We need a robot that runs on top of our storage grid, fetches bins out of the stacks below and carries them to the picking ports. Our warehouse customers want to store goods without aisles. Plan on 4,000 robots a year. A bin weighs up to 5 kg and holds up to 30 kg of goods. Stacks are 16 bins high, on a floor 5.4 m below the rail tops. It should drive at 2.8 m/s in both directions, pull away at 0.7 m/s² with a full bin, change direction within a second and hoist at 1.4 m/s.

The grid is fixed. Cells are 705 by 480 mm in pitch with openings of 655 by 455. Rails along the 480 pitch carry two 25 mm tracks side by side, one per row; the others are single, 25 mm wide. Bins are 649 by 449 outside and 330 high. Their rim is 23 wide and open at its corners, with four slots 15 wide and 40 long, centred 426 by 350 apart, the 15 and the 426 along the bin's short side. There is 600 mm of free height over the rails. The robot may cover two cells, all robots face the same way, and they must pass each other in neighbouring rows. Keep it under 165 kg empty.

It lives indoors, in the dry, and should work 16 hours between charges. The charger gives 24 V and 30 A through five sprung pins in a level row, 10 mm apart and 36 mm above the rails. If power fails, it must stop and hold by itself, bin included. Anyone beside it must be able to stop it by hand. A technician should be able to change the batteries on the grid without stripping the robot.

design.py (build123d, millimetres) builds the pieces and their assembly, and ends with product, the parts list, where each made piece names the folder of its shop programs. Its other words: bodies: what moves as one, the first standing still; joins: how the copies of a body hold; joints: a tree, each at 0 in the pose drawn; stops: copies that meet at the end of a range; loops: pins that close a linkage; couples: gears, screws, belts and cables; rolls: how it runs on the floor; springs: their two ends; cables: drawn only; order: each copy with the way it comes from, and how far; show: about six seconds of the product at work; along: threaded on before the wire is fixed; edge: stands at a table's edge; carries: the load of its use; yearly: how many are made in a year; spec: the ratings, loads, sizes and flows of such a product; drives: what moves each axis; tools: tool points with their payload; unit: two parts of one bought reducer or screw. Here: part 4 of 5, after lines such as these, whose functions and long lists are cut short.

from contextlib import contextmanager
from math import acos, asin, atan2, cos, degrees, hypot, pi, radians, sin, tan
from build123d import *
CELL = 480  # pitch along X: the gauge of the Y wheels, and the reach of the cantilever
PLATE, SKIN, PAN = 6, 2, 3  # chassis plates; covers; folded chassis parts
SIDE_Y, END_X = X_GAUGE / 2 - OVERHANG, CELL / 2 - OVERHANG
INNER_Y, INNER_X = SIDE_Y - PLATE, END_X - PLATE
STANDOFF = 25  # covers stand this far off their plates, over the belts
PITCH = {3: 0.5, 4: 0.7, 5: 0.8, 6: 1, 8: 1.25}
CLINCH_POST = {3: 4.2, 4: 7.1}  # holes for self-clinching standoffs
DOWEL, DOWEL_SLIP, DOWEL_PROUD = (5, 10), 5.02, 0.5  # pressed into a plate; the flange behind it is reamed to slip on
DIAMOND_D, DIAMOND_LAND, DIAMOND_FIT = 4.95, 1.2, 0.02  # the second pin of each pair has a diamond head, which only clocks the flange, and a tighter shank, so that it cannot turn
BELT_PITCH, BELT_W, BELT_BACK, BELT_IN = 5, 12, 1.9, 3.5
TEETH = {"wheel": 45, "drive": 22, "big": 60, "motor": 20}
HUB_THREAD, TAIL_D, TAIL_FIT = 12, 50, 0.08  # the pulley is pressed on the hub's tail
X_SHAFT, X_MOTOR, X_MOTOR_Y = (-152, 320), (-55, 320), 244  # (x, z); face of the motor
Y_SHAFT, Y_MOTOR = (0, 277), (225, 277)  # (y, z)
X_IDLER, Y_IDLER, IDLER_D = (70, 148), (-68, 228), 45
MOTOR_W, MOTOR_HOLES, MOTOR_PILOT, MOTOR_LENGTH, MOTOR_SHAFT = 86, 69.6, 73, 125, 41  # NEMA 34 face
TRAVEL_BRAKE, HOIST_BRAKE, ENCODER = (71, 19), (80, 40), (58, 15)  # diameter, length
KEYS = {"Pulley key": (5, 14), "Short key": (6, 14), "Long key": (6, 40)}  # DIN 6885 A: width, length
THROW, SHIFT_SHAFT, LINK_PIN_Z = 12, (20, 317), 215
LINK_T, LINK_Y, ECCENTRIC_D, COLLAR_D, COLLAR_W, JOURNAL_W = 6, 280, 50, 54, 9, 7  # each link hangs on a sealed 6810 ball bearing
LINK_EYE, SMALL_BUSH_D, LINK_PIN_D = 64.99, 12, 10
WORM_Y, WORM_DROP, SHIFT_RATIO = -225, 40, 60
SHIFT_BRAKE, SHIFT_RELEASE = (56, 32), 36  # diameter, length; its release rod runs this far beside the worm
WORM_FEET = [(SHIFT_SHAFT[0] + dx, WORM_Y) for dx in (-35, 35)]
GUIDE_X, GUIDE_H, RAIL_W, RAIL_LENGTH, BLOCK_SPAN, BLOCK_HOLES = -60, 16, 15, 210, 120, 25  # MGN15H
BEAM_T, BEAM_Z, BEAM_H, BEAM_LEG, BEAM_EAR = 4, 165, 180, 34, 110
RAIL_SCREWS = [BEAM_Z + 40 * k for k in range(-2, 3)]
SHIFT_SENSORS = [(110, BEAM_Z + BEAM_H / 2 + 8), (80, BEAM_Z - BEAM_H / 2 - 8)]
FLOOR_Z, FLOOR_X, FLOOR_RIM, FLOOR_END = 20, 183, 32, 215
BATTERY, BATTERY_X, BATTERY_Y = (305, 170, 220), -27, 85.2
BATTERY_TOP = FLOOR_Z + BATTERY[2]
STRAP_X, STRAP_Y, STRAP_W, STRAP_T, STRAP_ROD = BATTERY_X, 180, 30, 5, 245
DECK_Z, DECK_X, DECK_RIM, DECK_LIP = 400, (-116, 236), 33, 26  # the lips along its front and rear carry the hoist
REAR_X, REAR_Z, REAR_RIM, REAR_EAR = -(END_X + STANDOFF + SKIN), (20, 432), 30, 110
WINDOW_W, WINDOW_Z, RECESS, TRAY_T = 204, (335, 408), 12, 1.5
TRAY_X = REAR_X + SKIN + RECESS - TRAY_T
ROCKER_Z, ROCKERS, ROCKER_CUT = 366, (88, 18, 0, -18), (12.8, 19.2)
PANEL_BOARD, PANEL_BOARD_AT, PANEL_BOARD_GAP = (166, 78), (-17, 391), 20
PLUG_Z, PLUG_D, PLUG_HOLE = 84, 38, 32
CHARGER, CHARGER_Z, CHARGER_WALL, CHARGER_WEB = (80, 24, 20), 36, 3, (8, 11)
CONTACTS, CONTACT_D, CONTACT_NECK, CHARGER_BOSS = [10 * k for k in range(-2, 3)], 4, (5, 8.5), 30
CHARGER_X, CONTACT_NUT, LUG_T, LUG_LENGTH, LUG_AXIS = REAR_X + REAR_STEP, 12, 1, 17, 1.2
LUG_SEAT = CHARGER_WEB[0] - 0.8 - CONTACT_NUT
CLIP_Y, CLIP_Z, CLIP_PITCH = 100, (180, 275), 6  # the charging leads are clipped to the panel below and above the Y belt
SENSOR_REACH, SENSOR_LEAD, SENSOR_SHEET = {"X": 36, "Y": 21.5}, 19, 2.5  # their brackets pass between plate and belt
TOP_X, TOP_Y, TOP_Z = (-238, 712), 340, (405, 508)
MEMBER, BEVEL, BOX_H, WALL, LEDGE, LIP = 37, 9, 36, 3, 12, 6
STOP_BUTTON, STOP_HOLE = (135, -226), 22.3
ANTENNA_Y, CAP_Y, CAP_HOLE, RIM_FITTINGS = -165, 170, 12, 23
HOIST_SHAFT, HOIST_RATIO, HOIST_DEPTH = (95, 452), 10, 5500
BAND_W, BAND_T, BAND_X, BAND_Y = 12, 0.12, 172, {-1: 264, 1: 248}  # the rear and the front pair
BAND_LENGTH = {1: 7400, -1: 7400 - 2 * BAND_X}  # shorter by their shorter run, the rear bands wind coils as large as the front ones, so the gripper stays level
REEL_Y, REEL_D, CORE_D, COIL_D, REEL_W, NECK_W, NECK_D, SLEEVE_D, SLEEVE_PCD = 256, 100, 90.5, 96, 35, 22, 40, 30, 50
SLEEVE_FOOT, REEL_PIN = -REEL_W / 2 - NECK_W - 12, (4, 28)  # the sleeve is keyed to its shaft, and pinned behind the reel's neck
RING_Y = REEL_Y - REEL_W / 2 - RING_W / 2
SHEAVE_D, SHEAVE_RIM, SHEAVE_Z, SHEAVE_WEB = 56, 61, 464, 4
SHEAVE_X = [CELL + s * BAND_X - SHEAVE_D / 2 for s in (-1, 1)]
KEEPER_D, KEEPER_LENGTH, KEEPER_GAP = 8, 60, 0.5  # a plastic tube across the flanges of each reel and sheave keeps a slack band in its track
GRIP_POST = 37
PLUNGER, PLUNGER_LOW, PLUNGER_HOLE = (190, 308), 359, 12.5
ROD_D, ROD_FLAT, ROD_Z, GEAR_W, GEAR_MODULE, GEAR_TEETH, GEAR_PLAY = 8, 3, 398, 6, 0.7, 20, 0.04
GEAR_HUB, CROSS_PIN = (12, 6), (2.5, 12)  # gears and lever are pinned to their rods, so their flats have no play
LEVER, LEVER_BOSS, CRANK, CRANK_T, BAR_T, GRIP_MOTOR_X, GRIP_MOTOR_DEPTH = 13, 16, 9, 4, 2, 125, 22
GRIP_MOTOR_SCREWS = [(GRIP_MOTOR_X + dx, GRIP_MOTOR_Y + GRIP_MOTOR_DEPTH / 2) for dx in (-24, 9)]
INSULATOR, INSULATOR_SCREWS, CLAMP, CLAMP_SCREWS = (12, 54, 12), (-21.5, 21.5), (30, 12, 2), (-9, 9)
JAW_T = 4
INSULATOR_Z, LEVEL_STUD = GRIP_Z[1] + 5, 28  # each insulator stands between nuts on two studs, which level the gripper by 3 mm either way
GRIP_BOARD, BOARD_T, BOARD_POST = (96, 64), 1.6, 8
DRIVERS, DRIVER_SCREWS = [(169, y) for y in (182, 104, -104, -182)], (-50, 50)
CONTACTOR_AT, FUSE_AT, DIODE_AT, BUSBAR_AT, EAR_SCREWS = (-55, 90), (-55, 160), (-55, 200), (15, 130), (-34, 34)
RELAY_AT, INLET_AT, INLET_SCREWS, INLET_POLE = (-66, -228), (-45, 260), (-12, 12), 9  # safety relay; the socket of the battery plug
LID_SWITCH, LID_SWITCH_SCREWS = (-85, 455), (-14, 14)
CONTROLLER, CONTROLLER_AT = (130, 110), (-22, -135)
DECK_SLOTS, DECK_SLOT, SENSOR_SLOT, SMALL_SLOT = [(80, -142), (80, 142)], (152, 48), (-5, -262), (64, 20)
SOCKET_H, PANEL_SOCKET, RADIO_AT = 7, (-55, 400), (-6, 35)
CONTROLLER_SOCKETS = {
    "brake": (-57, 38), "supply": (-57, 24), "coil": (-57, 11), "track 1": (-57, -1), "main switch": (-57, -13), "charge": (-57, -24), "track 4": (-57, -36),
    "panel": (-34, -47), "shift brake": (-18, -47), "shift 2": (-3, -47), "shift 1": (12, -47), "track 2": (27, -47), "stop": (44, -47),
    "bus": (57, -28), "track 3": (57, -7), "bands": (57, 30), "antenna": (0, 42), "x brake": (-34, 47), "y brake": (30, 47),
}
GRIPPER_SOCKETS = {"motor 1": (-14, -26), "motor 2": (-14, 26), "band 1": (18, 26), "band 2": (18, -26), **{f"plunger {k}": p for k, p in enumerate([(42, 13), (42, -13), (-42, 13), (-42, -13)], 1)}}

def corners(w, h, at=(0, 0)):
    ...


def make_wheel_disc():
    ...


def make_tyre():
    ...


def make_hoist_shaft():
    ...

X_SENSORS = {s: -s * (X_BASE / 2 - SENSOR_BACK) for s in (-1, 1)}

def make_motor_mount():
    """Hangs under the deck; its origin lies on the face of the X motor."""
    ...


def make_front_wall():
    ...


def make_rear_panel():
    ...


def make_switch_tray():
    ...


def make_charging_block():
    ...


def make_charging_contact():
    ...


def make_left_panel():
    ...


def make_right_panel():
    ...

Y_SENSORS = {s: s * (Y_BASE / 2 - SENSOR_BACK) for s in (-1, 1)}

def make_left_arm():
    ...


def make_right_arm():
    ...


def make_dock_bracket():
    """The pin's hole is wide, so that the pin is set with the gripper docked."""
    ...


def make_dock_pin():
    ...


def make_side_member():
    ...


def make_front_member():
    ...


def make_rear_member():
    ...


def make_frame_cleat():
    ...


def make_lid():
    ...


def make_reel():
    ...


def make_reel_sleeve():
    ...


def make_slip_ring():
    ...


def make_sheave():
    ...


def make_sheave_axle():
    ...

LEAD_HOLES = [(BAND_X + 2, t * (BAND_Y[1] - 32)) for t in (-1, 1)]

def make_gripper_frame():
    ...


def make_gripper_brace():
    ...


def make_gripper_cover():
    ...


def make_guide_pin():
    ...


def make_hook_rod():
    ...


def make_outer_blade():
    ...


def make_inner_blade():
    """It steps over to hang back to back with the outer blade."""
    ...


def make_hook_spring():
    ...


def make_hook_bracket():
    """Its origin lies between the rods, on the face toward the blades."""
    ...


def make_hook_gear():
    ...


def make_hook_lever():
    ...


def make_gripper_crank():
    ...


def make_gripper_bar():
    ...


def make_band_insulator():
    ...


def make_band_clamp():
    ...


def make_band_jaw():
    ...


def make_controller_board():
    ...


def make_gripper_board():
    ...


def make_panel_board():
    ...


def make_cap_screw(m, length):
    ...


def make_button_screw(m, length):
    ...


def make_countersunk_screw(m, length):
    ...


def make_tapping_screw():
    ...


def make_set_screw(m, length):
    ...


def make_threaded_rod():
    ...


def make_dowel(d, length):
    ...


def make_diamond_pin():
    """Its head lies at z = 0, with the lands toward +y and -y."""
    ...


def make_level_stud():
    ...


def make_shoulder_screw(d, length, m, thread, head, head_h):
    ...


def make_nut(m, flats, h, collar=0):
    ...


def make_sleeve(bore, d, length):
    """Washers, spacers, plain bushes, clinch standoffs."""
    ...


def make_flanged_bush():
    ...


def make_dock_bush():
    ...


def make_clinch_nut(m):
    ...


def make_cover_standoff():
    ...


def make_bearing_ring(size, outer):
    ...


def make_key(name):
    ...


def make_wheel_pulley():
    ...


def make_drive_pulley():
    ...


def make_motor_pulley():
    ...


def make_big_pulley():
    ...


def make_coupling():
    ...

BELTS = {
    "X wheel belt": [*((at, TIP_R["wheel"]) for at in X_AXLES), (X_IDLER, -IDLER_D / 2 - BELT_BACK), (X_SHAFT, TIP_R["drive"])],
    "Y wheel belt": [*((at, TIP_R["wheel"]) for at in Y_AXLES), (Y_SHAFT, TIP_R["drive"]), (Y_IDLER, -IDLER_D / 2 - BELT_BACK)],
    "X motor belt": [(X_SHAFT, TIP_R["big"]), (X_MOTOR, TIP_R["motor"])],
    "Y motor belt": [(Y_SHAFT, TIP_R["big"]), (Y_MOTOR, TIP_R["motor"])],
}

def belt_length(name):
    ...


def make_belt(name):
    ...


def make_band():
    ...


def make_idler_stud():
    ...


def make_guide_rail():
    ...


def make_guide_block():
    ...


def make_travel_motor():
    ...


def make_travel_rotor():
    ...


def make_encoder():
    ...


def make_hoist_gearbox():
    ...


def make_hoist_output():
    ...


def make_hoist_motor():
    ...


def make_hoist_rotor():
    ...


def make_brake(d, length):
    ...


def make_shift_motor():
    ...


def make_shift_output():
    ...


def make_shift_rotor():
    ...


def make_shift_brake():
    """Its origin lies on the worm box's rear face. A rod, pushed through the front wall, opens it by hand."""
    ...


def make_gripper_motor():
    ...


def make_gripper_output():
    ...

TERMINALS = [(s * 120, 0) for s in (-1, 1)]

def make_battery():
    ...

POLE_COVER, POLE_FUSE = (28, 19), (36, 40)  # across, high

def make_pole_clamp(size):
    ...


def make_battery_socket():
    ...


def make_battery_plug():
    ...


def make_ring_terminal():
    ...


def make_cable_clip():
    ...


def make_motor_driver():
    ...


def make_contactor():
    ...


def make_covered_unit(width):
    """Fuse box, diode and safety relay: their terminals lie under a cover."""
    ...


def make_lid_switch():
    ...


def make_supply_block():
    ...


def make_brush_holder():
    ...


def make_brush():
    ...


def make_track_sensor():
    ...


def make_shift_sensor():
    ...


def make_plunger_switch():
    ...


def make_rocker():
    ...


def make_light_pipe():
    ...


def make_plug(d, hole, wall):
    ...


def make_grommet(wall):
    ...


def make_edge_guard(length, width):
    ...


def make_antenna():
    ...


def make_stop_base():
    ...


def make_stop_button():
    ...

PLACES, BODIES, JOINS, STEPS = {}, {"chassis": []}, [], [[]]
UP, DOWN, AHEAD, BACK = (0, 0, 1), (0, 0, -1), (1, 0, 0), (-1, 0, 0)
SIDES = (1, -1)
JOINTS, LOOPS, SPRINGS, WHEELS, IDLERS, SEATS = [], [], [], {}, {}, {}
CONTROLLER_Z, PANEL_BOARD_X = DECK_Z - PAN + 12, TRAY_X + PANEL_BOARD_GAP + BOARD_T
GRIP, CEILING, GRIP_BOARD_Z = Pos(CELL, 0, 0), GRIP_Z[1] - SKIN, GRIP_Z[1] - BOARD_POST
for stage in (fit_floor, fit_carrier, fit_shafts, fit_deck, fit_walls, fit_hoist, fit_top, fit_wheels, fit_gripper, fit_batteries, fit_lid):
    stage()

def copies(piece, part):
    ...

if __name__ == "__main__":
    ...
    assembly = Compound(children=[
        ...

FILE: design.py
        *copies("Motor mount", make_motor_mount()),  # Motor mount
        *copies("Controller board", make_controller_board()),  # Controller board
        *copies("Front wall", make_front_wall()),  # Front wall
        *copies("Rear panel", make_rear_panel()),  # Rear panel
        *copies("Charging block", make_charging_block()),  # Charging block
        *copies("Charging contact", make_charging_contact()),  # Charging contact
        *copies("Switch tray", make_switch_tray()),  # Switch tray
        *copies("Panel board", make_panel_board()),  # Panel board
        *copies("Hoist shaft", make_hoist_shaft()),  # Hoist shaft
        *copies("Reel", make_reel()),  # Reel
        *copies("Slip ring", make_slip_ring()),  # Slip ring
        *copies("Reel sleeve", make_reel_sleeve()),  # Reel sleeve
        *copies("Left arm", make_left_arm()),  # Left arm
        *copies("Sheave axle", make_sheave_axle()),  # Sheave axle
        *copies("Dock bracket", make_dock_bracket()),  # Dock bracket
        *copies("Dock pin", make_dock_pin()),  # Dock pin
        *copies("Left panel", make_left_panel()),  # Left panel
        *copies("Side member", make_side_member()),  # Side member
        *copies("Right arm", make_right_arm()),  # Right arm
        *copies("Right panel", make_right_panel()),  # Right panel
        *copies("Front member", make_front_member()),  # Front member
        *copies("Rear member", make_rear_member()),  # Rear member
        *copies("Frame cleat", make_frame_cleat()),  # Frame cleat
        *copies("Sheave", make_sheave()),  # Sheave
        *copies("Wheel disc", make_wheel_disc()),  # Wheel disc
        *copies("Tyre", make_tyre()),  # Tyre
        *copies("Gripper frame", make_gripper_frame()),  # Gripper frame
        *copies("Gripper brace", make_gripper_brace()),  # Gripper brace
        *copies("Guide pin", make_guide_pin()),  # Guide pin
        *copies("Band jaw", make_band_jaw()),  # Band jaw
        *copies("Band clamp", make_band_clamp()),  # Band clamp
        *copies("Band insulator", make_band_insulator()),  # Band insulator
        *copies("Hook bracket", make_hook_bracket()),  # Hook bracket
        *copies("Hook rod", make_hook_rod()),  # Hook rod
        *copies("Outer blade", make_outer_blade()),  # Outer blade
        *copies("Hook gear", make_hook_gear()),  # Hook gear
        *copies("Inner blade", make_inner_blade()),  # Inner blade
        *copies("Hook lever", make_hook_lever()),  # Hook lever
        *copies("Hook spring", make_hook_spring()),  # Hook spring
        *copies("Gripper crank", make_gripper_crank()),  # Gripper crank
        *copies("Gripper bar", make_gripper_bar()),  # Gripper bar
        *copies("Gripper board", make_gripper_board()),  # Gripper board
        *copies("Gripper cover", make_gripper_cover()),  # Gripper cover
        *copies("Lid", make_lid()),  # Lid
        *copies("Bearing 6003 inner", make_bearing_ring(6003, outer=False)),  # Bearing 6003 inner
        *copies("Bearing 6003 outer", make_bearing_ring(6003, outer=True)),  # Bearing 6003 outer
        *copies("Bearing 6810 inner", make_bearing_ring(6810, outer=False)),  # Bearing 6810 inner
        *copies("Bearing 6810 outer", make_bearing_ring(6810, outer=True)),  # Bearing 6810 outer
        *copies("Wheel pulley", make_wheel_pulley()),  # Wheel pulley
        *copies("Idler stud", make_idler_stud()),  # Idler stud
        *copies("Idler roller", make_sleeve(10.05, IDLER_D, 14)),  # Idler roller
        *copies("Track sensor", make_track_sensor()),  # Track sensor
        *copies("Battery", make_battery()),  # Battery
        *copies("Pole clamp", make_pole_clamp(POLE_COVER)),  # Pole clamp
        *copies("Pole fuse", make_pole_clamp(POLE_FUSE)),  # Pole fuse
        *copies("Battery socket", make_battery_socket()),  # Battery socket
        *copies("Battery plug", make_battery_plug()),  # Battery plug
        *copies("Strap rod", make_threaded_rod()),  # Strap rod
        *copies("Guide rail", make_guide_rail()),  # Guide rail
        *copies("Guide block", make_guide_block()),  # Guide block
        *copies("Travel motor", make_travel_motor()),  # Travel motor
        *copies("Travel rotor", make_travel_rotor()),  # Travel rotor
        *copies("Travel brake", make_brake(*TRAVEL_BRAKE)),  # Travel brake
        *copies("Travel encoder", make_encoder()),  # Travel encoder
        *copies("Motor pulley", make_motor_pulley()),  # Motor pulley
        *copies("Bearing 6002 inner", make_bearing_ring(6002, outer=False)),  # Bearing 6002 inner
        *copies("Bearing 6002 outer", make_bearing_ring(6002, outer=True)),  # Bearing 6002 outer
        *copies("Pulley key", make_key("Pulley key")),  # Pulley key
        *copies("Drive pulley", make_drive_pulley()),  # Drive pulley
        *copies("Y wheel belt", make_belt("Y wheel belt")),  # Y wheel belt
        *copies("Big pulley", make_big_pulley()),  # Big pulley
        *copies("Y motor belt", make_belt("Y motor belt")),  # Y motor belt
        *copies("Cover standoff", make_cover_standoff()),  # Cover standoff
        *copies("Link bush", make_sleeve(LINK_PIN_D + 0.02, SMALL_BUSH_D + 0.08, LINK_T)),  # Link bush
        *copies("Link pin", make_shoulder_screw(LINK_PIN_D - 0.02, 12, 8, 13, 16, 7)),  # Link pin
        *copies("Coupling", make_coupling()),  # Coupling
        *copies("X motor belt", make_belt("X motor belt")),  # X motor belt
        *copies("Long key", make_key("Long key")),  # Long key
        *copies("Shift motor", make_shift_motor()),  # Shift motor
        *copies("Shift output", make_shift_output()),  # Shift output
        *copies("Shift rotor", make_shift_rotor()),  # Shift rotor
        *copies("Shift brake", make_shift_brake()),  # Shift brake
        *copies("Short key", make_key("Short key")),  # Short key
        *copies("Shift sensor", make_shift_sensor()),  # Shift sensor
        *copies("X wheel belt", make_belt("X wheel belt")),  # X wheel belt
        *copies("Worm box spacer", make_sleeve(6.4, 16, DECK_Z - PAN - SHIFT_SHAFT[1] - WORM_DROP)),  # Worm box spacer
        *copies("Deck standoff", make_sleeve(3, CLINCH_POST[3], 12)),  # Deck standoff
        *copies("Long edge guard", make_edge_guard(*DECK_SLOT)),  # Long edge guard
        *copies("Short edge guard", make_edge_guard(*SMALL_SLOT)),  # Short edge guard
        *copies("Motor driver", make_motor_driver()),  # Motor driver
        *copies("Contactor", make_contactor()),  # Contactor
        *copies("Fuse box", make_covered_unit(44)),  # Fuse box
        *copies("Charge diode", make_covered_unit(24)),  # Charge diode
        *copies("Safety relay", make_covered_unit(40)),  # Safety relay
        *copies("Lid switch", make_lid_switch()),  # Lid switch
        *copies("Supply block", make_supply_block()),  # Supply block
        *copies("Brush holder", make_brush_holder()),  # Brush holder
        *copies("Brush", make_brush()),  # Brush
        *copies("Rear plug", make_plug(PLUG_D, PLUG_HOLE, SKIN)),  # Rear plug
        *copies("Contact nut", make_nut(4, 7, CONTACT_NUT)),  # Contact nut
        *copies("Ring terminal", make_ring_terminal()),  # Ring terminal
        *copies("Cable clip", make_cable_clip()),  # Cable clip
        *copies("Tray standoff", make_sleeve(4, CLINCH_POST[4], RECESS)),  # Tray standoff
        *copies("Panel standoff", make_sleeve(3, CLINCH_POST[3], PANEL_BOARD_GAP)),  # Panel standoff
        *copies("Main switch", make_rocker()),  # Main switch
        *copies("Rocker switch", make_rocker()),  # Rocker switch
        *copies("Fault lamp", make_light_pipe()),  # Fault lamp
        *copies("Status lamp", make_light_pipe()),  # Status lamp
        *copies("Hoist gearbox", make_hoist_gearbox()),  # Hoist gearbox
        *copies("Hoist output", make_hoist_output()),  # Hoist output
        *copies("Hoist motor", make_hoist_motor()),  # Hoist motor
        *copies("Hoist rotor", make_hoist_rotor()),  # Hoist rotor
        *copies("Hoist brake", make_brake(*HOIST_BRAKE)),  # Hoist brake
        *copies("Hoist encoder", make_encoder()),  # Hoist encoder
        *copies("Band", make_band()),  # Band
        *copies("Rear band", make_band()),  # Rear band
        *copies("Band keeper", make_sleeve(4.3, KEEPER_D, KEEPER_LENGTH)),  # Band keeper
        *copies("Reel pin", make_dowel(*REEL_PIN)),  # Reel pin
        *copies("Dowel", make_dowel(*DOWEL)),  # Dowel
        *copies("Diamond pin", make_diamond_pin()),  # Diamond pin
        *copies("Cross pin", make_dowel(*CROSS_PIN)),  # Cross pin
        *copies("Panel pin", make_shoulder_screw(4.98, SKIN + 0.5, 4, 6, 9, 3)),  # Panel pin
        *copies("Antenna grommet", make_grommet(WALL)),  # Antenna grommet
        *copies("Antenna", make_antenna()),  # Antenna
        *copies("Frame cap", make_plug(24, CAP_HOLE, WALL)),  # Frame cap
        *copies("Bearing 6001 inner", make_bearing_ring(6001, outer=False)),  # Bearing 6001 inner
        *copies("Bearing 6001 outer", make_bearing_ring(6001, outer=True)),  # Bearing 6001 outer
        *copies("Sheave spacer", make_sleeve(12.1, 16, SHEAVE_WEB)),  # Sheave spacer
        *copies("Gripper standoff", make_sleeve(4, CLINCH_POST[4], GRIP_POST)),  # Gripper standoff

        *copies("Board standoff", make_sleeve(3, CLINCH_POST[3], BOARD_POST)),  # Board standoff
        *copies("Grommet", make_grommet(SKIN)),  # Grommet
        *copies("Plunger switch", make_plunger_switch()),  # Plunger switch
        *copies("Hook bush", make_flanged_bush()),  # Hook bush
        *copies("Dock bush", make_dock_bush()),  # Dock bush
        *copies("Level stud", make_level_stud()),  # Level stud
        *copies("Gripper motor", make_gripper_motor()),  # Gripper motor
        *copies("Gripper output", make_gripper_output()),  # Gripper output
        *copies("Bar pin", make_shoulder_screw(3.95, 2.4, 3, 4, 7, 2.5)),  # Bar pin
        *copies("Stop base", make_stop_base()),  # Stop base
        *copies("Stop button", make_stop_button()),  # Stop button
        *copies("Clinch nut M5", make_clinch_nut(5)),  # Clinch nut M5
        *copies("Clinch nut M6", make_clinch_nut(6)),  # Clinch nut M6
        *copies("Button screw M5x8", make_button_screw(5, 8)),  # Button screw M5x8
        *copies("Button screw M5x12", make_button_screw(5, 12)),  # Button screw M5x12
        *copies("Axle washer", make_sleeve(8.4, 21, 4)),  # Axle washer
        *copies("Cap screw M8x16", make_cap_screw(8, 16)),  # Cap screw M8x16
        *copies("End washer", make_sleeve(6.6, 22, 2)),  # End washer
        *copies("Button screw M6x12", make_button_screw(6, 12)),  # Button screw M6x12
        *copies("Washer M8", make_sleeve(8.4, 16, 1.6)),  # Washer M8
        *copies("Nut M8", make_nut(8, 13, 6.8)),  # Nut M8
        *copies("Cap screw M5x25", make_cap_screw(5, 25)),  # Cap screw M5x25
        *copies("Button screw M4x8", make_button_screw(4, 8)),  # Button screw M4x8
        *copies("Cap screw M3x12", make_cap_screw(3, 12)),  # Cap screw M3x12
        *copies("Cap screw M5x12", make_cap_screw(5, 12)),  # Cap screw M5x12
        *copies("Nut M6", make_nut(6, 10, 5.2)),  # Nut M6
        *copies("Washer M6", make_sleeve(6.4, 12, 1.6)),  # Washer M6
        *copies("Lock nut M6", make_nut(6, 10, 5.2, 1.8)),  # Lock nut M6
        *copies("Clinch nut M8", make_clinch_nut(8)),  # Clinch nut M8
        *copies("Cap screw M3x8", make_cap_screw(3, 8)),  # Cap screw M3x8
        *copies("Set screw M4x6", make_set_screw(4, 6)),  # Set screw M4x6
        *copies("Set screw M5x10", make_set_screw(5, 10)),  # Set screw M5x10
        *copies("Set screw M5x16", make_set_screw(5, 16)),  # Set screw M5x16
        *copies("Sensor nut", make_nut(8, 13, 4)),  # Sensor nut
        *copies("Clinch nut M4", make_clinch_nut(4)),  # Clinch nut M4
        *copies("Cap screw M6x16", make_cap_screw(6, 16)),  # Cap screw M6x16
        *copies("Cap screw M4x10", make_cap_screw(4, 10)),  # Cap screw M4x10
        *copies("Button screw M3x6", make_button_screw(3, 6)),  # Button screw M3x6
        *copies("Cap screw M6x55", make_cap_screw(6, 55)),  # Cap screw M6x55
        *copies("Tapping screw", make_tapping_screw()),  # Tapping screw
        *copies("Washer M5", make_sleeve(5.3, 10, 1)),  # Washer M5
        *copies("Button screw M5x16", make_button_screw(5, 16)),  # Button screw M5x16
        *copies("Lock nut M5", make_nut(5, 8, 4.7, 1.5)),  # Lock nut M5
        *copies("Countersunk screw M3x35", make_countersunk_screw(3, 35)),  # Countersunk screw M3x35
        *copies("Cap screw M4x65", make_cap_screw(4, 65)),  # Cap screw M4x65
        *copies("Button screw M6x20", make_button_screw(6, 20)),  # Button screw M6x20
        *copies("Sheave washer", make_sleeve(5.3, 15, 2)),  # Sheave washer
        *copies("Countersunk screw M5x20", make_countersunk_screw(5, 20)),  # Countersunk screw M5x20
        *copies("Washer M4", make_sleeve(4.3, 9, 0.8)),  # Washer M4
        *copies("Cap screw M4x25", make_cap_screw(4, 25)),  # Cap screw M4x25
        *copies("Lock nut M4", make_nut(4, 7, 3.2, 1.8)),  # Lock nut M4
        *copies("Thin nut M4", make_nut(4, 7, 2)),  # Thin nut M4
        *copies("Button screw M4x16", make_button_screw(4, 16)),  # Button screw M4x16
        *copies("Button screw M4x12", make_button_screw(4, 12)),  # Button screw M4x12
        *copies("Plunger nut", make_nut(12, 18, 6)),  # Plunger nut
        *copies("Button screw M4x6", make_button_screw(4, 6)),  # Button screw M4x6
        *copies("Washer M3", make_sleeve(3.2, 7, 0.5)),  # Washer M3
        *copies("Stop nut", make_nut(22, 27, 6)),  # Stop nut
    ])


# ======== The product

AL, T6, EX, POM = "aluminium 5052-H32", "aluminium 6061-T6", "aluminium 6063-T6", "acetal (POM)"
STEEL, STEEL_BAR, INOX = "mild steel S235", "steel C45", "stainless steel 304"
RED, BLACK = "#d8231c paint", "#1c1c1e paint"
MADE = {
    "Floor": (AL, "aluminium"),
    "Battery tray": (AL, "aluminium"),
    "Battery stop": (EX, "aluminium"),
    "Side plate": (T6, BLACK),
    "Bearing housing": (T6, "aluminium"),
    "Wheel axle": (STEEL_BAR, "blackened steel"),
    "Wheel hub": (T6, "aluminium"),
    "Corner post": (EX, BLACK),
    "Post spacer": (EX, BLACK),
    "X sensor bracket": (STEEL, "blackened steel"),
    "Y sensor bracket": (STEEL, "blackened steel"),
    "Front wheel plate": (T6, BLACK),
    "Rear wheel plate": (T6, BLACK),
    "Carrier beam": (AL, "aluminium"),
    "Y shaft": (STEEL_BAR, "steel"),
    "Front apron": (AL, BLACK),
    "Shift link": (STEEL, "zinc steel"),
    "Battery strap": (STEEL, "zinc steel"),
    "X shaft": (STEEL_BAR, "steel"),
    "X input shaft": (STEEL_BAR, "steel"),
    "Shift shaft": (STEEL_BAR, "steel"),
    "Shift end shaft": (STEEL_BAR, "steel"),
    "Eccentric": (STEEL_BAR, "steel"),
    "Belt guard": (AL, BLACK),
    "Deck": (AL, "aluminium"),
    "Motor mount": (STEEL, "zinc steel"),
    "Controller board": ("FR4", "green plastic"),
    "Front wall": (AL, BLACK),
    "Rear panel": (AL, BLACK),
    "Charging block": ("PA6-GF30 V0", "#d5dcc4 plastic"),
    "Charging contact": ("brass C360", "nickel"),
    "Switch tray": (AL, BLACK),
    "Panel board": ("FR4", "green plastic"),
    "Hoist shaft": (STEEL_BAR, "steel"),
    "Reel": (T6, "aluminium"),
    "Slip ring": ("brass C360", "brass"),
    "Reel sleeve": (POM, "white plastic"),
    "Left arm": (AL, BLACK),
    "Right arm": (AL, BLACK),
    "Sheave axle": (STEEL_BAR, "blackened steel"),
    "Dock bracket": (EX, "aluminium"),
    "Dock pin": ("free-cutting steel 11SMnPb30", "zinc steel"),
    "Left panel": (AL, RED),
    "Right panel": (AL, RED),
    "Side member": (EX, BLACK),
    "Front member": (EX, BLACK),
    "Rear member": (EX, BLACK),
    "Frame cleat": (AL, "aluminium"),
    "Sheave": (POM, "white plastic"),
    "Wheel disc": (T6, "aluminium"),
    "Tyre": ("TPU", "#6c7073 plastic"),
    "Gripper frame": (AL, "#2c2e30 paint"),
    "Gripper brace": (T6, "aluminium"),
    "Guide pin": (T6, "#d8dadb paint"),
    "Band insulator": (POM, "black plastic"),
    "Band clamp": (INOX, "stainless steel"),
    "Band jaw": (INOX, "stainless steel"),
    "Hook bracket": (STEEL, "zinc steel"),
    "Hook rod": ("stainless steel 303", "stainless steel"),
    "Outer blade": ("stainless steel 420", "stainless steel"),
    "Inner blade": ("stainless steel 420", "stainless steel"),
    "Hook spring": (INOX, "stainless steel"),
    "Hook gear": ("sintered steel", "steel"),
    "Hook lever": (STEEL, "zinc steel"),
    "Gripper crank": (STEEL, "zinc steel"),
    "Gripper bar": (STEEL, "zinc steel"),
    "Gripper board": ("FR4", "green plastic"),
    "Gripper cover": (AL, "#2c2e30 paint"),
    "Lid": (AL, RED),
}


def thread(male, d, start, stop, pitch=None):
    return {"male": male, "d": d, "pitch": pitch or PITCH[d], "from": list(start), "to": list(stop)}


def sockets(m, points, z0, z1):
    return [thread(False, m, (*p, z0), (*p, z1)) for p in points]


def bought(name, finish, grams, material="steel", threads=None, **more):
    return {"bought": name, "finish": finish, "material": material, "grams": grams, **({"threads": threads} if threads else {}), **more}


def standard(piece):
    """The catalogue name of a screw, nut, washer or bearing."""
    kinds = {"Cap screw": "ISO4762", "Button screw": "ISO7380", "Countersunk screw": "ISO10642", "Set screw": "ISO4026", "Clinch nut": "CLINCH", "Washer": "ISO7089", "Lock nut": "ISO10511", "Nut": "ISO4032", "Thin nut": "ISO4035"}
    kind, _, size = piece.rpartition(" ")
    locked = " with locking patch" if kind.endswith("screw") else ""
    return f"{kinds[kind]} {size}{locked}" if kind in kinds else f"{kind.upper()}-2RS" if kind.startswith("Bearing ") else None


TRAVEL_MOTOR = "brushless motor 24 V 660 W, 3000 rpm, 2.1 N m, NEMA 34 face, with spring-applied brake 2 N m 8 W for stops of 1 kJ, and encoder"
HOIST_MOTOR = "brushless motor 24 V 930 W with bevel planetary gearbox 10:1, 60 N m peak and 25 N m rated at 330 rpm, 20 mm hollow shaft, spring-applied brake 3.2 N m 15 W, encoder"
SHIFT_MOTOR = "brushless motor 24 V 220 W with worm gearbox 60:1, 45 N m peak and 25 N m rated at 50 rpm, 20 mm hollow shaft, spring-applied brake 1 N m 10 W with hand release rod, encoder"
GRIP_MOTOR = "DC motor 24 V 8 W with worm gearbox, 30 rpm, 1 N m, absolute angle sensor on its output"
GUIDE = "profile rail guide MGN15, bottom-tapped rail 210 with two H blocks"
IDLER = f"belt tension roller {IDLER_D} x 14 with sealed bearing and M8 stud with locking patch"
STOP = "emergency stop button 22 mm, two NC contacts 24 V 6 A, yellow collar"
PLUG = "two-pole battery connector 24 V 120 A, finger-safe, with pull handle"
RING_BEARING = "sealed ball bearing 6810-2RS C3, 50 x 65 x 7, 6 kN static"  # with the larger clearance, as both rings are pressed
BRUSH = "copper-graphite brush 8 x 10 in a sprung, insulated holder, 24 V 5 A"
BOUGHT = {
    "Battery": bought("AGM battery 12 V 105 Ah, 305 x 170 x 235", "dark grey plastic", 31000, "lead"),
    "Travel motor": bought(TRAVEL_MOTOR, "black paint", 3100, threads=sockets(5, corners(MOTOR_HOLES, MOTOR_HOLES), 0, -10)),
    "Travel rotor": bought(TRAVEL_MOTOR, "steel", 950),
    "Travel brake": bought(TRAVEL_MOTOR, "zinc steel", 400),
    "Travel encoder": bought(TRAVEL_MOTOR, "black plastic", 90, "PA6"),
    "Hoist gearbox": bought(HOIST_MOTOR, "grey paint", 2900, "aluminium"),
    "Hoist output": bought(HOIST_MOTOR, "steel", 850),
    "Hoist motor": bought(HOIST_MOTOR, "black paint", 3400),
    "Hoist rotor": bought(HOIST_MOTOR, "steel", 1200),
    "Hoist brake": bought(HOIST_MOTOR, "zinc steel", 800),
    "Hoist encoder": bought(HOIST_MOTOR, "black plastic", 90, "PA6"),
    "Shift motor": bought(SHIFT_MOTOR, "grey paint", 3400, "aluminium", sockets(6, [(x - SHIFT_SHAFT[0], 0) for x, _ in WORM_FEET], WORM_DROP, WORM_DROP - 14)),
    "Shift output": bought(SHIFT_MOTOR, "bronze", 600),
    "Shift rotor": bought(SHIFT_MOTOR, "steel", 200),
    "Shift brake": bought(SHIFT_MOTOR, "zinc steel", 300),
    "Gripper motor": bought(GRIP_MOTOR, "zinc steel", 160, threads=[thread(False, 3, (x - GRIP_MOTOR_X, CEILING - ROD_Z, -GRIP_MOTOR_DEPTH / 2), (x - GRIP_MOTOR_X, CEILING - ROD_Z - 6, -GRIP_MOTOR_DEPTH / 2)) for x, _ in GRIP_MOTOR_SCREWS]),
    "Gripper output": bought(GRIP_MOTOR, "steel", 5, threads=sockets(3, [(0, 0)], 7.8, 0.8)),
    "Wheel pulley": bought(f"timing pulley 5MGT, {TEETH['wheel']} teeth, flanged, hard anodised, bore {TAIL_D} H7", "aluminium", 75, "aluminium"),
    "Drive pulley": bought(f"timing pulley 5MGT, {TEETH['drive']} teeth, flanged, bore 15 with keyway", "blackened steel", 85),
    "Bearing 6810 inner": bought(RING_BEARING, "steel", 20),
    "Bearing 6810 outer": bought(RING_BEARING, "steel", 32),
    "Motor pulley": bought(f"timing pulley 5MGT, {TEETH['motor']} teeth, flanged, bore 14 with keyway", "blackened steel", 105, threads=[thread(False, 4, (13, 0, 4.5), (7, 0, 4.5))]),
    "Big pulley": bought(f"timing pulley 5MGT, {TEETH['big']} teeth, bore 15 with keyway", "aluminium", 315, "aluminium", [thread(False, 5, (18, 0, 21), (7.5, 0, 21))]),
    "Coupling": bought("rigid two-piece clamp coupling 15 x 34 x 50 with keyway", "blackened steel", 260),
    **{name: bought(f"toothed belt {belt_length(name)}-5MGT-{BELT_W}, polyurethane with carbon cord", "black rubber", round(0.04 * belt_length(name)), "TPU") for name in BELTS},
    "Idler stud": bought(IDLER, "zinc steel", 25, threads=[thread(True, 8, (0, 0, 0), (0, 0, -15.5))]),
    "Idler roller": bought(IDLER, "steel", 120),
    "Guide rail": bought(GUIDE, "steel", 220, threads=sockets(4, [(z - BEAM_Z, 0) for z in RAIL_SCREWS], 0, 7.5)),
    "Guide block": bought(GUIDE, "steel", 92, threads=sockets(3, corners(BLOCK_HOLES, BLOCK_HOLES), GUIDE_H, GUIDE_H - 5)),
    **{name: bought(f"parallel key DIN 6885 A {w} x {w} x {length}", "steel", round(w * w * length * 0.0075)) for name, (w, length) in KEYS.items()},
    **{name: bought(f"lifting band {BAND_W} x {BAND_T} x {BAND_LENGTH[s]}, stainless spring strip with round edges", "stainless steel", round(BAND_LENGTH[s] * BAND_W * BAND_T * 0.0079), "stainless spring steel 301", flexible=True) for s, name in zip(SIDES, ("Band", "Rear band"))},
    "Band keeper": bought(f"plastic spacer {KEEPER_D} x 4.3 x {KEEPER_LENGTH}", "white plastic", 2.5, "PA6"),
    "Dock bush": bought("flanged polymer bush 12 x 14 x 9", "dark grey plastic", 0.8, "PA6"),
    "Link bush": bought("polymer plain bush 10 x 12 x 6", "dark grey plastic", 0.3, "PA6"),
    "Hook bush": bought("flanged polymer bush 8 x 9 x 5.5", "dark grey plastic", 0.3, "PA6"),
    "Link pin": bought("shoulder screw ISO 7379 10 x 12, M8 with locking patch", "blackened steel", 21, threads=[thread(True, 8, (0, 0, 0), (0, 0, -13))]),
    "Bar pin": bought("shoulder screw 4 x 2.4, M3 with locking patch", "stainless steel", 1, "stainless steel", [thread(True, 3, (0, 0, 0), (0, 0, -4))]),
    "Panel pin": bought("shoulder screw 5 x 2.5, M4 with locking patch", "stainless steel", 2, "stainless steel", [thread(True, 4, (0, 0, 0), (0, 0, -6))]),
    "End washer": bought("washer DIN 440 M6, 22 x 2", "zinc steel", 5.5),
    "Axle washer": bought("washer DIN 7349 M8, 21 x 4", "zinc steel", 9),
    "Sheave washer": bought("washer DIN 7349 M5, 15 x 2", "zinc steel", 2.4),
    "Sheave spacer": bought("spacer 16 x 12.1 x 4", "steel", 3),
    "Worm box spacer": bought("spacer 16 x 6.4 x 40", "aluminium", 18, "aluminium"),
    "Cover standoff": bought("hexagon standoff M4 x 25, male and female", "zinc steel", 8, threads=[thread(True, 4, (0, 0, 0), (0, 0, -PLATE)), *sockets(4, [(0, 0)], STANDOFF, STANDOFF - 10)]),
    "Clinch nut M8": bought("self-clinching nut M8", "zinc steel", 4, threads=sockets(8, [(0, 0)], 5.5, -0.9)),
    "Deck standoff": {"bought": "STANDOFF M3x12"},
    "Panel standoff": {"bought": f"STANDOFF M3x{PANEL_BOARD_GAP}"},
    "Board standoff": {"bought": f"STANDOFF M3x{BOARD_POST}"},
    "Tray standoff": {"bought": f"STANDOFF M4x{RECESS}"},
    "Gripper standoff": {"bought": f"STANDOFF M4x{GRIP_POST}"},
    "Countersunk screw M5x20": {"bought": standard("Countersunk screw M5x20"), "finish": "stainless steel"},
    "Reel pin": {"bought": f"ISO2338 {REEL_PIN[0]}x{REEL_PIN[1]}"},
    "Dowel": {"bought": f"ISO2338 {DOWEL[0]}x{DOWEL[1]}"},
    "Diamond pin": bought(f"ground dowel pin {DOWEL[0]} p6 x {DOWEL[1]} with diamond head {DIAMOND_D}", "steel", 1.4),
    "Cross pin": {"bought": f"ISO2338 {CROSS_PIN[0]}x{CROSS_PIN[1]}"},
    "Level stud": {"bought": f"STUD M4x{LEVEL_STUD}"},
    "Strap rod": {"bought": f"ROD M6x{STRAP_ROD}"},
    "Tapping screw": {"bought": "TAPPING 2.9x9.5"},
    "Sensor nut": {"bought": "ISO4035 M8x1"},
    "Plunger nut": {"bought": "ISO4035 M12x1"},
    "Main switch": {"bought": "SWITCH rocker", "finish": "red plastic"},
    "Rocker switch": {"bought": "SWITCH rocker", "finish": "black plastic"},
    "Fault lamp": bought("panel light pipe 5 x 18, red", "red plastic", 0.5, "PC"),
    "Status lamp": bought("panel light pipe 5 x 18, clear", "white plastic", 0.5, "PC"),
    "Motor driver": bought("brushless servo driver 24 V, 50 A, 100 A peak, CAN, regenerating", "dark grey paint", 380, "aluminium"),
    "Contactor": bought("DC contactor 150 A, coil 24 V 3 W, with terminal cover", "black plastic", 330, "PA6"),
    "Pole clamp": bought("battery pole clamp with insulating cover", "black plastic", 60, "PA6"),
    "Pole fuse": bought("battery pole clamp with fuse 80 A 58 V and insulating cover", "red plastic", 110, "PA6"),
    "Battery socket": bought(PLUG, "red plastic", 75, "PC"),
    "Battery plug": bought(PLUG, "red plastic", 85, "PC"),
    "Contact nut": bought(f"long brass nut M4 x {CONTACT_NUT}", "brass", 3, "brass", sockets(4, [(0, 0)], 0, CONTACT_NUT)),
    "Ring terminal": bought("insulated crimp ring terminal M4, 48 A", "yellow plastic", 2, "copper"),
    "Cable clip": bought("self-adhesive clip for three leads", "black plastic", 1, "PA6"),
    "Safety relay": bought("two-channel safety relay 24 V 2 W, with one instant contact and two of 6 A that open 0.3 s later", "yellow plastic", 160, "PA6"),
    "Lid switch": bought("plunger interlock switch with two contacts 24 V 3 A", "black plastic", 30, "PA6"),
    "Fuse box": bought("covered fuse box 32 V, through bar 150 A, branch fuses 40 A and 5 A", "black plastic", 170, "PA6"),
    "Charge diode": bought("covered ideal diode module 24 V 50 A", "black plastic", 70, "PA6"),
    "Supply block": bought("covered two-pole distribution block 32 V 160 A with four slow branch fuses of 50 A", "blue plastic", 220, "PA6"),
    "Brush holder": bought(BRUSH, "black plastic", 15, "PA6"),
    "Brush": bought(BRUSH, "copper", 6, "copper"),
    "Track sensor": bought("optical reflex sensor 24 V 20 mA, range 30 mm", "black plastic", 12, "ABS"),
    "Shift sensor": bought("inductive sensor M8 x 1, 24 V 10 mA, factor 1: range 3 mm on aluminium", "nickel", 12, "brass", [thread(True, 8, (0, 0, 8), (0, 0, 1.5 - PLATE - GUIDE_H), 1)]),
    "Plunger switch": bought("switch module M12 x 1 with two sprung plungers, 24 V 0.1 A", "stainless steel", 35, "stainless steel", [thread(True, 12, (0, 0, 10), (0, 0, 0), 1)]),
    "Antenna": bought("stub antenna 2.4 GHz with M6 stud and lead", "black plastic", 6, "TPU", [thread(True, 6, (0, 0, 0), (0, 0, -8))]),
    "Grommet": bought("cable grommet 3 x 6 for 2 mm sheet", "black rubber", 0.15, "rubber EPDM"),
    "Antenna grommet": bought("cable grommet 3 x 6 for 3 mm sheet", "black rubber", 0.15, "rubber EPDM"),
    "Long edge guard": bought("edge grommet strip for 3 mm sheet, 360 long", "black rubber", 4, "rubber EPDM"),
    "Short edge guard": bought("edge grommet strip for 3 mm sheet, 150 long", "black rubber", 2, "rubber EPDM"),
    "Rear plug": bought("blanking plug for a 32 mm hole", "grey plastic", 4, "PA6"),
    "Frame cap": bought("blanking plug for a 12 mm hole", "black plastic", 1, "PA6"),
    "Stop base": bought(STOP, "yellow plastic", 45, "PA6", [thread(True, 22, (0, 0, 0), (0, 0, -14), 1.5)]),
    "Stop button": bought(STOP, "red plastic", 12, "PA6"),
    "Stop nut": bought("panel nut M22 x 1.5", "black plastic", 3, "PA6", [thread(False, 22, (0, 0, 0), (0, 0, 6), 1.5)]),
}
PIECES = {name: {"folder": name.lower().replace(" ", "_"), "material": material, "finish": finish} for name, (material, finish) in MADE.items()}
PIECES |= {name: BOUGHT.get(name) or {"bought": standard(name)} for name in PLACES if name not in MADE}


def belt_drive(axis, pulleys, belts, motor):
    """The couples of one travel drive: its first wheel leads; the shaft, the other wheels, the idlers and the rotor follow."""
    hubs = [WHEELS[f"{axis} wheel {k}"]["pulley"] for k in (1, 2, 3, 4)]
    shaft_ = f"{axis} shaft"
    return [
        {"follows": shaft_, "drive": f"{axis} wheel 1", "between": [pulleys[0], hubs[0]], "belt": belts[0]},
        *({"follows": f"{axis} wheel {k + 1}", "drive": shaft_, "between": [hubs[k], pulleys[k // 2]], "belt": belts[k // 2]} for k in (1, 2, 3)),
        *({"follows": f"{axis} idler {k + 1}", "drive": shaft_, "between": [IDLERS[f"{axis} idler {k + 1}"], pulleys[k]], "belt": belts[k], "crossed": True} for k in (0, 1)),
        {"follows": f"{axis} rotor", "drive": shaft_, "between": [f"Motor pulley-{motor}", f"Big pulley-{motor}"], "belt": belts[2]},
    ]


# Hoist: 2.7 N m x 10 x 0.92 = 25 N m, 330 rpm or 1.6 m/s. A full bin asks 19 N m at rest; at 37 the rear X wheels would lift,
# so the brake is one of 32 N m at the reels, and the driver is set to 58 A, which gives the same.
# Shift: 0.7 N m x 60 x 0.6 = 25 N m, half a turn in 0.6 s; on its ball bearings, lifting 1620 N by the throw takes 20.
DRIVES = [
    {"joint": "x wheel 1", "by": ["Travel motor-2", "Travel rotor-2"], "rated": 12, "peak": 24, "speed": 2880, "brake": True},
    {"joint": "y wheel 1", "by": ["Travel motor-1", "Travel rotor-1"], "rated": 12, "peak": 24, "speed": 2880, "brake": True},
    {"joint": "shift", "by": ["Shift motor-1", "Shift output-1"], "rated": 25, "peak": 45, "speed": 300, "brake": True},
    {"joint": "hoist", "by": ["Hoist motor-1", "Hoist rotor-1"], "rated": 25, "peak": 32, "speed": 1980, "brake": True},
    *({"joint": f"grip {n}", "by": [f"Gripper motor-{n}", f"Gripper output-{n}"], "rated": 1, "peak": 2, "speed": 180} for n in (1, 2)),
]


def lead(d, finish, *way, moving=0, body="chassis"):
    """A cable along the corners of its way, rounded to 3.3 diameters; the first `moving` corners ride on the carrier."""
    p = [Vector(*q) for q in way]
    legs = [(b - a).normalized() for a, b in zip(p, p[1:])]
    stations = [(0, p[0], legs[0])]
    for k, (a, b) in enumerate(zip(legs, legs[1:]), 1):
        back = 3.3 * d * tan(radians(a.get_angle(b)) / 2)
        stations += [(k - 1, p[k] - a * back, a), (k, p[k] + b * back, b)]
    stations.append((len(legs), p[-1], legs[-1]))
    return {"d": d, "finish": f"{finish} rubber", "through": [["carrier" if k < moving else body, [round(v, 2) for v in at], [round(v, 3) for v in to]] for k, at, to in stations]}


def band(s, t):
    """From the top of its coil over a sheave, and down to its clamp."""
    (x, z), y, r = HOIST_SHAFT, t * BAND_Y[s], SHEAVE_D / 2 + BAND_T
    sheave = SHEAVE_X[(1 + s) // 2]
    wrap = [["chassis", [sheave + r * sin(radians(a)), y, SHEAVE_Z + r * cos(radians(a))], [cos(radians(a)), 0, -sin(radians(a))]] for a in (0, 45, 90)]
    clamp = ["gripper", [sheave + r, y, INSULATOR_Z + (INSULATOR[2] + CLAMP[1]) / 2], list(DOWN)]
    return {"d": BAND_T, "finish": "stainless steel", "through": [["chassis", [x, y, z + COIL_D / 2 - BAND_T / 2], list(AHEAD)], *wrap, clamp]}


def plug(name, z=445, dx=0, dy=0):
    """The last two corners of a cable that comes down into a socket of the controller."""
    x, y = (a + b for a, b in zip(CONTROLLER_AT, CONTROLLER_SOCKETS[name]))
    return (x + dx, y + dy, z), (x + dx, y + dy, CONTROLLER_Z + BOARD_T + (3 if name == "antenna" else SOCKET_H))


def from_behind(name, x, z, top=445, dy=0):
    """The way up behind the deck, from a run at x and z into a socket of the controller's rear edge."""
    over, socket = plug(name, top, dy=dy)
    return (x, over[1], z), (x, over[1], top), over, socket


def from_slot(name, z):
    """The way up through the deck's small slot, from a run at height z."""
    over, socket = plug(name, 440)
    return (over[0], SENSOR_SLOT[1], z), (over[0], SENSOR_SLOT[1], over[2]), over, socket


def terminal(driver, k):
    """Terminal k of a driver: -1 minus, 0 plus, 1 motor."""
    x, y = DRIVERS[driver]
    return x - 44, y + 19 * k * (1 if driver in (0, 2) else -1), DECK_Z + 32


def up_to(driver, k, z, x=80):
    """The way up through the deck's long slot into a driver's terminal."""
    _, y, top = end_ = terminal(driver, k)
    return (x, y, z), (x, y, top), end_


def driver_socket(driver, k, z):
    x, y = DRIVERS[driver]
    return (x + 30, y + 18 * k, z), (x + 30, y + 18 * k, DECK_Z + 34)


def up_in_front(driver, k, z):
    """The way up between deck and front wall into a driver's encoder socket."""
    over, socket = driver_socket(driver, k, 460)
    return (DECK_X[1] + 4.5, over[1], z), (DECK_X[1] + 4.5, over[1], over[2]), over, socket


def in_gripper(d, *way):
    return lead(d, "grey", *[(CELL + x, y, z) for x, y, z in way], body="gripper")


POLE_Z, LUG_Z = BATTERY_TOP + 8, DECK_Z + 26
REAR_POLE, FRONT_POLE = (BATTERY_X + x for x, _ in TERMINALS)
BLOCK_FACE, WIRE_Z = BUSBAR_AT[0] + 20, GRIP_BOARD_Z - BOARD_T - 3.5
CLAMP_NUT_X, CLAMP_Z = BAND_X + JAW_T + INSULATOR[0] + 3, INSULATOR_Z + INSULATOR[2] / 2  # a band's lead leaves from the nut of a clamp screw
X_SENSOR_Y, Y_SENSOR_X = SIDE_Y + SENSOR_LEAD, END_X + SENSOR_LEAD
INLET_Z, COVER_Z, TAIL = DECK_Z + 12, DECK_Z + 32, MOTOR_LENGTH + TRAVEL_BRAKE[1]


def from_charger(k):
    """The way from contact k (-1 minus, 0 signal, 1 plus) past the rear plug and up through both clips."""
    lug, clip, y, run = CHARGER_X - LUG_SEAT + LUG_AXIS, REAR_X + SKIN + 3.5, CONTACTS[2 + k], CLIP_Y + k * CLIP_PITCH
    return (lug, y, CHARGER_Z + LUG_LENGTH), (lug + 1.5, y, 66), (lug + 1.5, y, 112), (clip, run, CLIP_Z[0] - 25), (clip, run, CLIP_Z[1] + 25)


# Rails: 24 V (29.4 on charge) from the two batteries in series, through the 80 A fuse on the plus pole and the battery plug, which isolates the robot. All terminals are covered.
# Drive rail, 70 A peak (16 mm2): fuse box, contactor, supply block; from there each of the four drivers has its 50 A fuse (10 mm2). Travel, shift and hoist never run at once.
# Control rail, 24 V 2.5 A: 5 A branch fuse, controller (own fuse), main switch; it feeds safety relay, contactor coil, brakes, sensors and bands. Logic, 5 V and 3.3 V 0.5 A: the controller's converters.
# Band rail, 24 V 1.5 A with the gripper's signals on it, between two power-line modems: controller, brushes, slip rings, reels, bands, clamps, gripper board.
# Charging, 24 V 30 A (6 mm2): contacts, diode (so they are dead off the charger), 40 A branch fuse, battery. The middle contact tells the controller; the outer two are spare.
# Y motor and encoder: driver 1. X motor and encoder: driver 2. Hoist motor and encoder: driver 3. Shift motor and encoder: driver 4. Each has a motor cable (3 x 6 mm2, 66 A for 2 s)
# and an encoder cable; one CAN bus chains the drivers to the controller. Hoist, X, Y and shift brake: the controller's brake outputs. Track sensors, shift sensors, charge contact: its inputs.
# Stop button and lid switch: in series on both channels of the safety relay. It tells the controller at once, which ramps the drives down, so the hoist is at rest
# when, 0.3 s later, the relay cuts the contactor's coil and all four brakes. Gripper motors, their angle sensors and the plungers: gripper board.
PLUS_Y, MINUS_Y = (INLET_AT[1] + s * INLET_POLE for s in SIDES)
POWER = [
    lead(8, "black", (FRONT_POLE + POLE_COVER[0] / 2, BATTERY_Y, POLE_Z), (146, BATTERY_Y, POLE_Z), (146, 50, 200), (146, -50, 200), (146, -BATTERY_Y, POLE_Z), (FRONT_POLE + POLE_COVER[0] / 2, -BATTERY_Y, POLE_Z)),
    lead(8, "red", (REAR_POLE, BATTERY_Y + POLE_FUSE[0] / 2, 266), (REAR_POLE, 135, 266), (-184, 175, 266), (-184, 215, 266), (-184, 215, INLET_Z), (-184, PLUS_Y, INLET_Z), (INLET_AT[0] - 80, PLUS_Y, INLET_Z)),
    lead(8, "black", (REAR_POLE, POLE_COVER[0] / 2 - BATTERY_Y, 246), (REAR_POLE, -40, 246), (-172, 30, 246), (-172, 195, 246), (-172, 195, INLET_Z), (-172, MINUS_Y, INLET_Z), (INLET_AT[0] - 80, MINUS_Y, INLET_Z)),
    lead(8, "red", (INLET_AT[0] + 30, PLUS_Y, INLET_Z), (14, PLUS_Y, INLET_Z), (14, PLUS_Y, 478), (FUSE_AT[0] + 20, FUSE_AT[1], 478), (FUSE_AT[0] + 20, FUSE_AT[1], COVER_Z)),
    lead(8, "black", (INLET_AT[0] + 30, MINUS_Y, INLET_Z), (25, MINUS_Y, INLET_Z), (25, MINUS_Y, 468), (25, 145, 468), (25, 145, DECK_Z + 28)),
    lead(8, "red", (FUSE_AT[0] - 20, FUSE_AT[1], COVER_Z), (FUSE_AT[0] - 20, FUSE_AT[1], 490), (CONTACTOR_AT[0] - 12, CONTACTOR_AT[1], 490), (CONTACTOR_AT[0] - 12, CONTACTOR_AT[1], DECK_Z + 60)),
    lead(8, "red", (CONTACTOR_AT[0] + 12, CONTACTOR_AT[1], DECK_Z + 60), (CONTACTOR_AT[0] + 12, CONTACTOR_AT[1], 490), (5, 125, 490), (5, 125, DECK_Z + 28)),
    *(lead(6, finish, (BLOCK_FACE, y, z), (50, y, z), (106, *terminal(n, k)[1:]), terminal(n, k)) for n, k, finish, y, z in ((0, 0, "red", 154, 422), (0, -1, "black", 146, 422), (1, -1, "black", 114, 422), (1, 0, "red", 106, 422))),
    *(lead(6, finish, (BLOCK_FACE, y, 412), (x, y, 412), (x, y, z), *up_to(n, k, z, x)) for n, k, finish, y, x, z in ((2, 0, "red", 124, 78, 370), (2, -1, "black", 132, 86, 370), (3, 0, "red", 140, 78, 361), (3, -1, "black", 148, 86, 361))),
    lead(5, "red", *from_charger(1), (-205, 182, 350), (-205, 182, LUG_Z), (-130, 182, LUG_Z), (-105, DIODE_AT[1], LUG_Z), (DIODE_AT[0] - 28, DIODE_AT[1], LUG_Z)),
    lead(5, "red", (DIODE_AT[0] + 20, DIODE_AT[1], COVER_Z), (DIODE_AT[0] + 20, DIODE_AT[1], 452), (FUSE_AT[0], FUSE_AT[1] + 8, 452), (FUSE_AT[0], FUSE_AT[1] + 8, COVER_Z)),
    lead(5, "black", *from_charger(-1), (-205, 131, 340), (-205, 131, 422), (BUSBAR_AT[0] - 20, 131, 422)),
]
MOTOR_CABLES = [
    lead(9, "orange", (88, 168, Y_MOTOR[1]), (88, 100, Y_MOTOR[1]), (165, 110, 310), (150, 201, 352), *up_to(0, 1, 352), moving=1),
    lead(9, "orange", (-105, X_MOTOR_Y - 120, X_MOTOR[1]), (-105, 70, X_MOTOR[1]), (-30, 70, 345), (65, 85, 345), (65, 85, DECK_Z + 32), terminal(1, 1)),
    lead(9, "orange", (-70, -50, HOIST_SHAFT[1]), (-10, -50, HOIST_SHAFT[1]), (50, *terminal(2, 1)[1:]), terminal(2, 1)),
    lead(9, "orange", (170, WORM_Y, SHIFT_SHAFT[1] - 9), (170, WORM_Y, 350), *up_to(3, 1, 365, 86)),
    lead(4.5, "green", (INNER_X - TAIL - 7, Y_MOTOR[0] - ENCODER[0] / 2, Y_MOTOR[1]), (INNER_X - TAIL - 7, 160, Y_MOTOR[1]), (52, 170, 340), (66, 232, 352), (120, 240, 380), *up_in_front(0, 1, 380), moving=1),
    lead(4.5, "green", (X_MOTOR[0], X_MOTOR_Y - TAIL - ENCODER[1], X_MOTOR[1] - 15), (X_MOTOR[0], 50, X_MOTOR[1] - 15), (X_MOTOR[0], 40, 383), (180, 40, 383), *up_in_front(1, -1, 383)),
    lead(4.5, "green", (-152, -29, HOIST_SHAFT[1]), (-152, -66, HOIST_SHAFT[1]), (-120, -66, 480), (150, -66, 480), *driver_socket(2, 1, 480)),
    lead(4.5, "green", (216, WORM_Y, SHIFT_SHAFT[1] - 15), (216, WORM_Y, 330), *up_in_front(3, -1, 365)),
]
SIGNALS = [
    lead(3, "red", (FUSE_AT[0] - 28, FUSE_AT[1] - 15, LUG_Z), (-121, FUSE_AT[1] - 15, LUG_Z), (-121, FUSE_AT[1] - 15, 388), *from_behind("supply", -121, 388, 438, 2)),
    lead(3, "black", (BUSBAR_AT[0] - 20, 126, 412), (-127, 126, 412), (-127, 126, 382), *from_behind("supply", -127, 382, 438, -2)),
    lead(4, "grey", (CONTACTOR_AT[0] - 20, CONTACTOR_AT[1] + 9, 420), (-133, CONTACTOR_AT[1] + 9, 420), (-133, CONTACTOR_AT[1] + 9, 388), *from_behind("coil", -133, 388)),
    lead(4, "grey", (-130, -40, HOIST_SHAFT[1]), (-130, -56, HOIST_SHAFT[1]), (-130, -90, 460), *plug("brake", 460)),
    lead(4, "grey", (X_MOTOR[0], X_MOTOR_Y - TAIL + 9, X_MOTOR[1] + TRAVEL_BRAKE[0] / 2), (X_MOTOR[0], X_MOTOR_Y - TAIL + 9, 390), (-40, -60, 386), (71, -75, 380), (71, -75, 452), *plug("x brake", 452)),
    lead(4, "grey", (INNER_X - TAIL + 9, Y_MOTOR[0] - TRAVEL_BRAKE[0] / 2, Y_MOTOR[1]), (INNER_X - TAIL + 9, 140, Y_MOTOR[1]), (55, 30, 290), (55, -20, 345), (64, -92, 378), (64, -92, 440), *plug("y brake", 440), moving=1),
    lead(4, "grey", (SHIFT_SHAFT[0] - 66, WORM_Y, SHIFT_SHAFT[1] - WORM_DROP + SHIFT_BRAKE[0] / 2), (SHIFT_SHAFT[0] - 66, WORM_Y, 335), (-32, SENSOR_SLOT[1], 360), (-32, SENSOR_SLOT[1], 440), *plug("shift brake", 440)),
    lead(4, "grey", (TRAY_X + 17, ROCKERS[0], ROCKER_Z), (-172, ROCKERS[0], ROCKER_Z), *from_behind("main switch", -172, ROCKER_Z)),

    lead(6, "grey", (PANEL_BOARD_X + SOCKET_H, *PANEL_SOCKET), (-155, *PANEL_SOCKET), (-155, -225, PANEL_SOCKET[1]), (-110, -225, 445), (plug("panel")[0][0], -225, 445), *plug("panel")),
    lead(3, "grey", *from_charger(0), (-180, 60, 345), *from_behind("charge", -180, 350)),
    # the stop button's lead lies in a loop, so that the lid can be set aside
    lead(5, "yellow", (*STOP_BUTTON, TOP_Z[1] - 40), (*STOP_BUTTON, 446), (215, STOP_BUTTON[1], 446), (215, STOP_BUTTON[1], 498), (215, -75, 498), (165, -75, 498), (165, -200, 498), (0, -200, 498), (RELAY_AT[0] + 20, -216, 498), (RELAY_AT[0] + 20, -216, COVER_Z)),
    lead(5, "yellow", (LID_SWITCH[0], 20 - INNER_Y, 470), (LID_SWITCH[0], -238, 470), (LID_SWITCH[0], -238, COVER_Z)),
    lead(5, "yellow", (RELAY_AT[0] + 20, -238, COVER_Z), (RELAY_AT[0] + 20, -238, 480), *plug("stop", 480)),
    lead(2, "black", (TOP_X[0] + RIM_FITTINGS, ANTENNA_Y, TOP_Z[1] - 8), (TOP_X[0] + RIM_FITTINGS, ANTENNA_Y, 462), (-150, -140, 468), *plug("antenna", 468)),
    lead(4.5, "violet", *plug("bus", 472)[::-1], *driver_socket(3, 0, 472)),
    *(lead(4.5, "violet", *driver_socket(a, j, z)[::-1], *driver_socket(b, k, z)) for a, j, b, k, z in ((3, 1, 2, -1, 456), (2, 0, 1, 0, 490), (1, 1, 0, -1, 456))),
    lead(3, "red", (HOIST_SHAFT[0] - 4, RING_Y, 424), (55, RING_Y, 424), (55, 165, 440), (55, 70, 440), (32, 60, 498), (32, -60, 498), *plug("bands", 470, dy=1.5)),
    lead(3, "black", (HOIST_SHAFT[0] - 4, -RING_Y, 424), (55, -RING_Y, 424), (55, -190, 445), (55, -120, 445), *plug("bands", 445, dy=-1.5)),
    lead(3, "grey", (X_SENSORS[1], X_SENSOR_Y, FLOOR_Z), (X_SENSORS[1], X_SENSOR_Y, BEAM_Z), (X_SENSORS[1], 230, BEAM_Z), (X_SENSORS[1], 230, 376), (-149, 230, 376), *from_behind("track 1", -149, 376)),
    lead(3, "grey", (X_SENSORS[-1], -X_SENSOR_Y, FLOOR_Z), (X_SENSORS[-1], -X_SENSOR_Y, 280), (175, -X_SENSOR_Y, 280), (175, -272, 280), (175, -268, 386), *from_slot("track 2", 386)),
    lead(3, "grey", (Y_SENSOR_X, Y_SENSORS[1], FLOOR_Z), (Y_SENSOR_X, Y_SENSORS[1], 115), (Y_SENSOR_X, 60, 115), (160, 60, 115), (160, 60, 290), (130, 20, 335), (160, -40, 340), (110, -142, 345), (80, -142, 380), (80, -142, 432), *plug("track 3", 432), moving=4),
    lead(3, "grey", (-Y_SENSOR_X, Y_SENSORS[-1], FLOOR_Z), (-Y_SENSOR_X, Y_SENSORS[-1], 270), (-205, -230, 300), (-185, -230, 345), *from_behind("track 4", -185, 345), moving=1),
    *(lead(3, "grey", (x, -SIDE_Y - 8, z), (x, -X_SENSOR_Y, z), (x, -X_SENSOR_Y, top), (u, -X_SENSOR_Y, top), (u, -272, top), (u, -268, run), *from_slot(name, run))
      for (x, z), name, top, u, run in zip(SHIFT_SENSORS, ("shift 1", "shift 2"), (300, 324), (155, 135), (378, 370))),
    *(lead(1.5, "grey", (TRAY_X + 17, y, ROCKER_Z + 3.5 * s), (PANEL_BOARD_X - BOARD_T, y, ROCKER_Z + 2.25 * s)) for y in ROCKERS[1:] for s in SIDES),
]
IN_GRIPPER = [
    *(in_gripper(2.5, (CLAMP_NUT_X, t * (BAND_Y[1] + CLAMP_SCREWS[0] - 3.5), CLAMP_Z), (CLAMP_NUT_X, y, CLAMP_Z), (x, y, CLAMP_Z), (x, y, WIRE_Z + 3), (160, 100 * t, WIRE_Z), (u, 70 * t, WIRE_Z), (u, GRIP_BOARD[1] / 2 * t, WIRE_Z))
      for (x, y), t, u in zip(LEAD_HOLES, (-1, 1), (GRIPPER_SOCKETS["band 2"][0], GRIPPER_SOCKETS["band 1"][0]))),
    *(in_gripper(4, (s * (GRIP_MOTOR_X - 65), s * GRIP_MOTOR_SCREWS[0][1], ROD_Z), (u, s * GRIP_MOTOR_SCREWS[0][1], ROD_Z), (u, -s * 80, WIRE_Z), (u, -s * GRIP_BOARD[1] / 2, WIRE_Z))
      for s, u in zip(SIDES, (GRIPPER_SOCKETS["motor 1"][0], GRIPPER_SOCKETS["motor 2"][0]))),
    *(in_gripper(3, (s * (PLUNGER[0] - 8), t * PLUNGER[1], 396), (s * 164, t * PLUNGER[1], 396), (s * 164, t * 225, 410), (s * 164, t * 150, 410), (s * 164, t * 13, WIRE_Z), (s * GRIP_BOARD[0] / 2, t * 13, WIRE_Z)) for s in SIDES for t in SIDES),
]
CABLES = [*(band(s, t) for s in SIDES for t in SIDES), *POWER, *MOTOR_CABLES, *SIGNALS, *IN_GRIPPER]
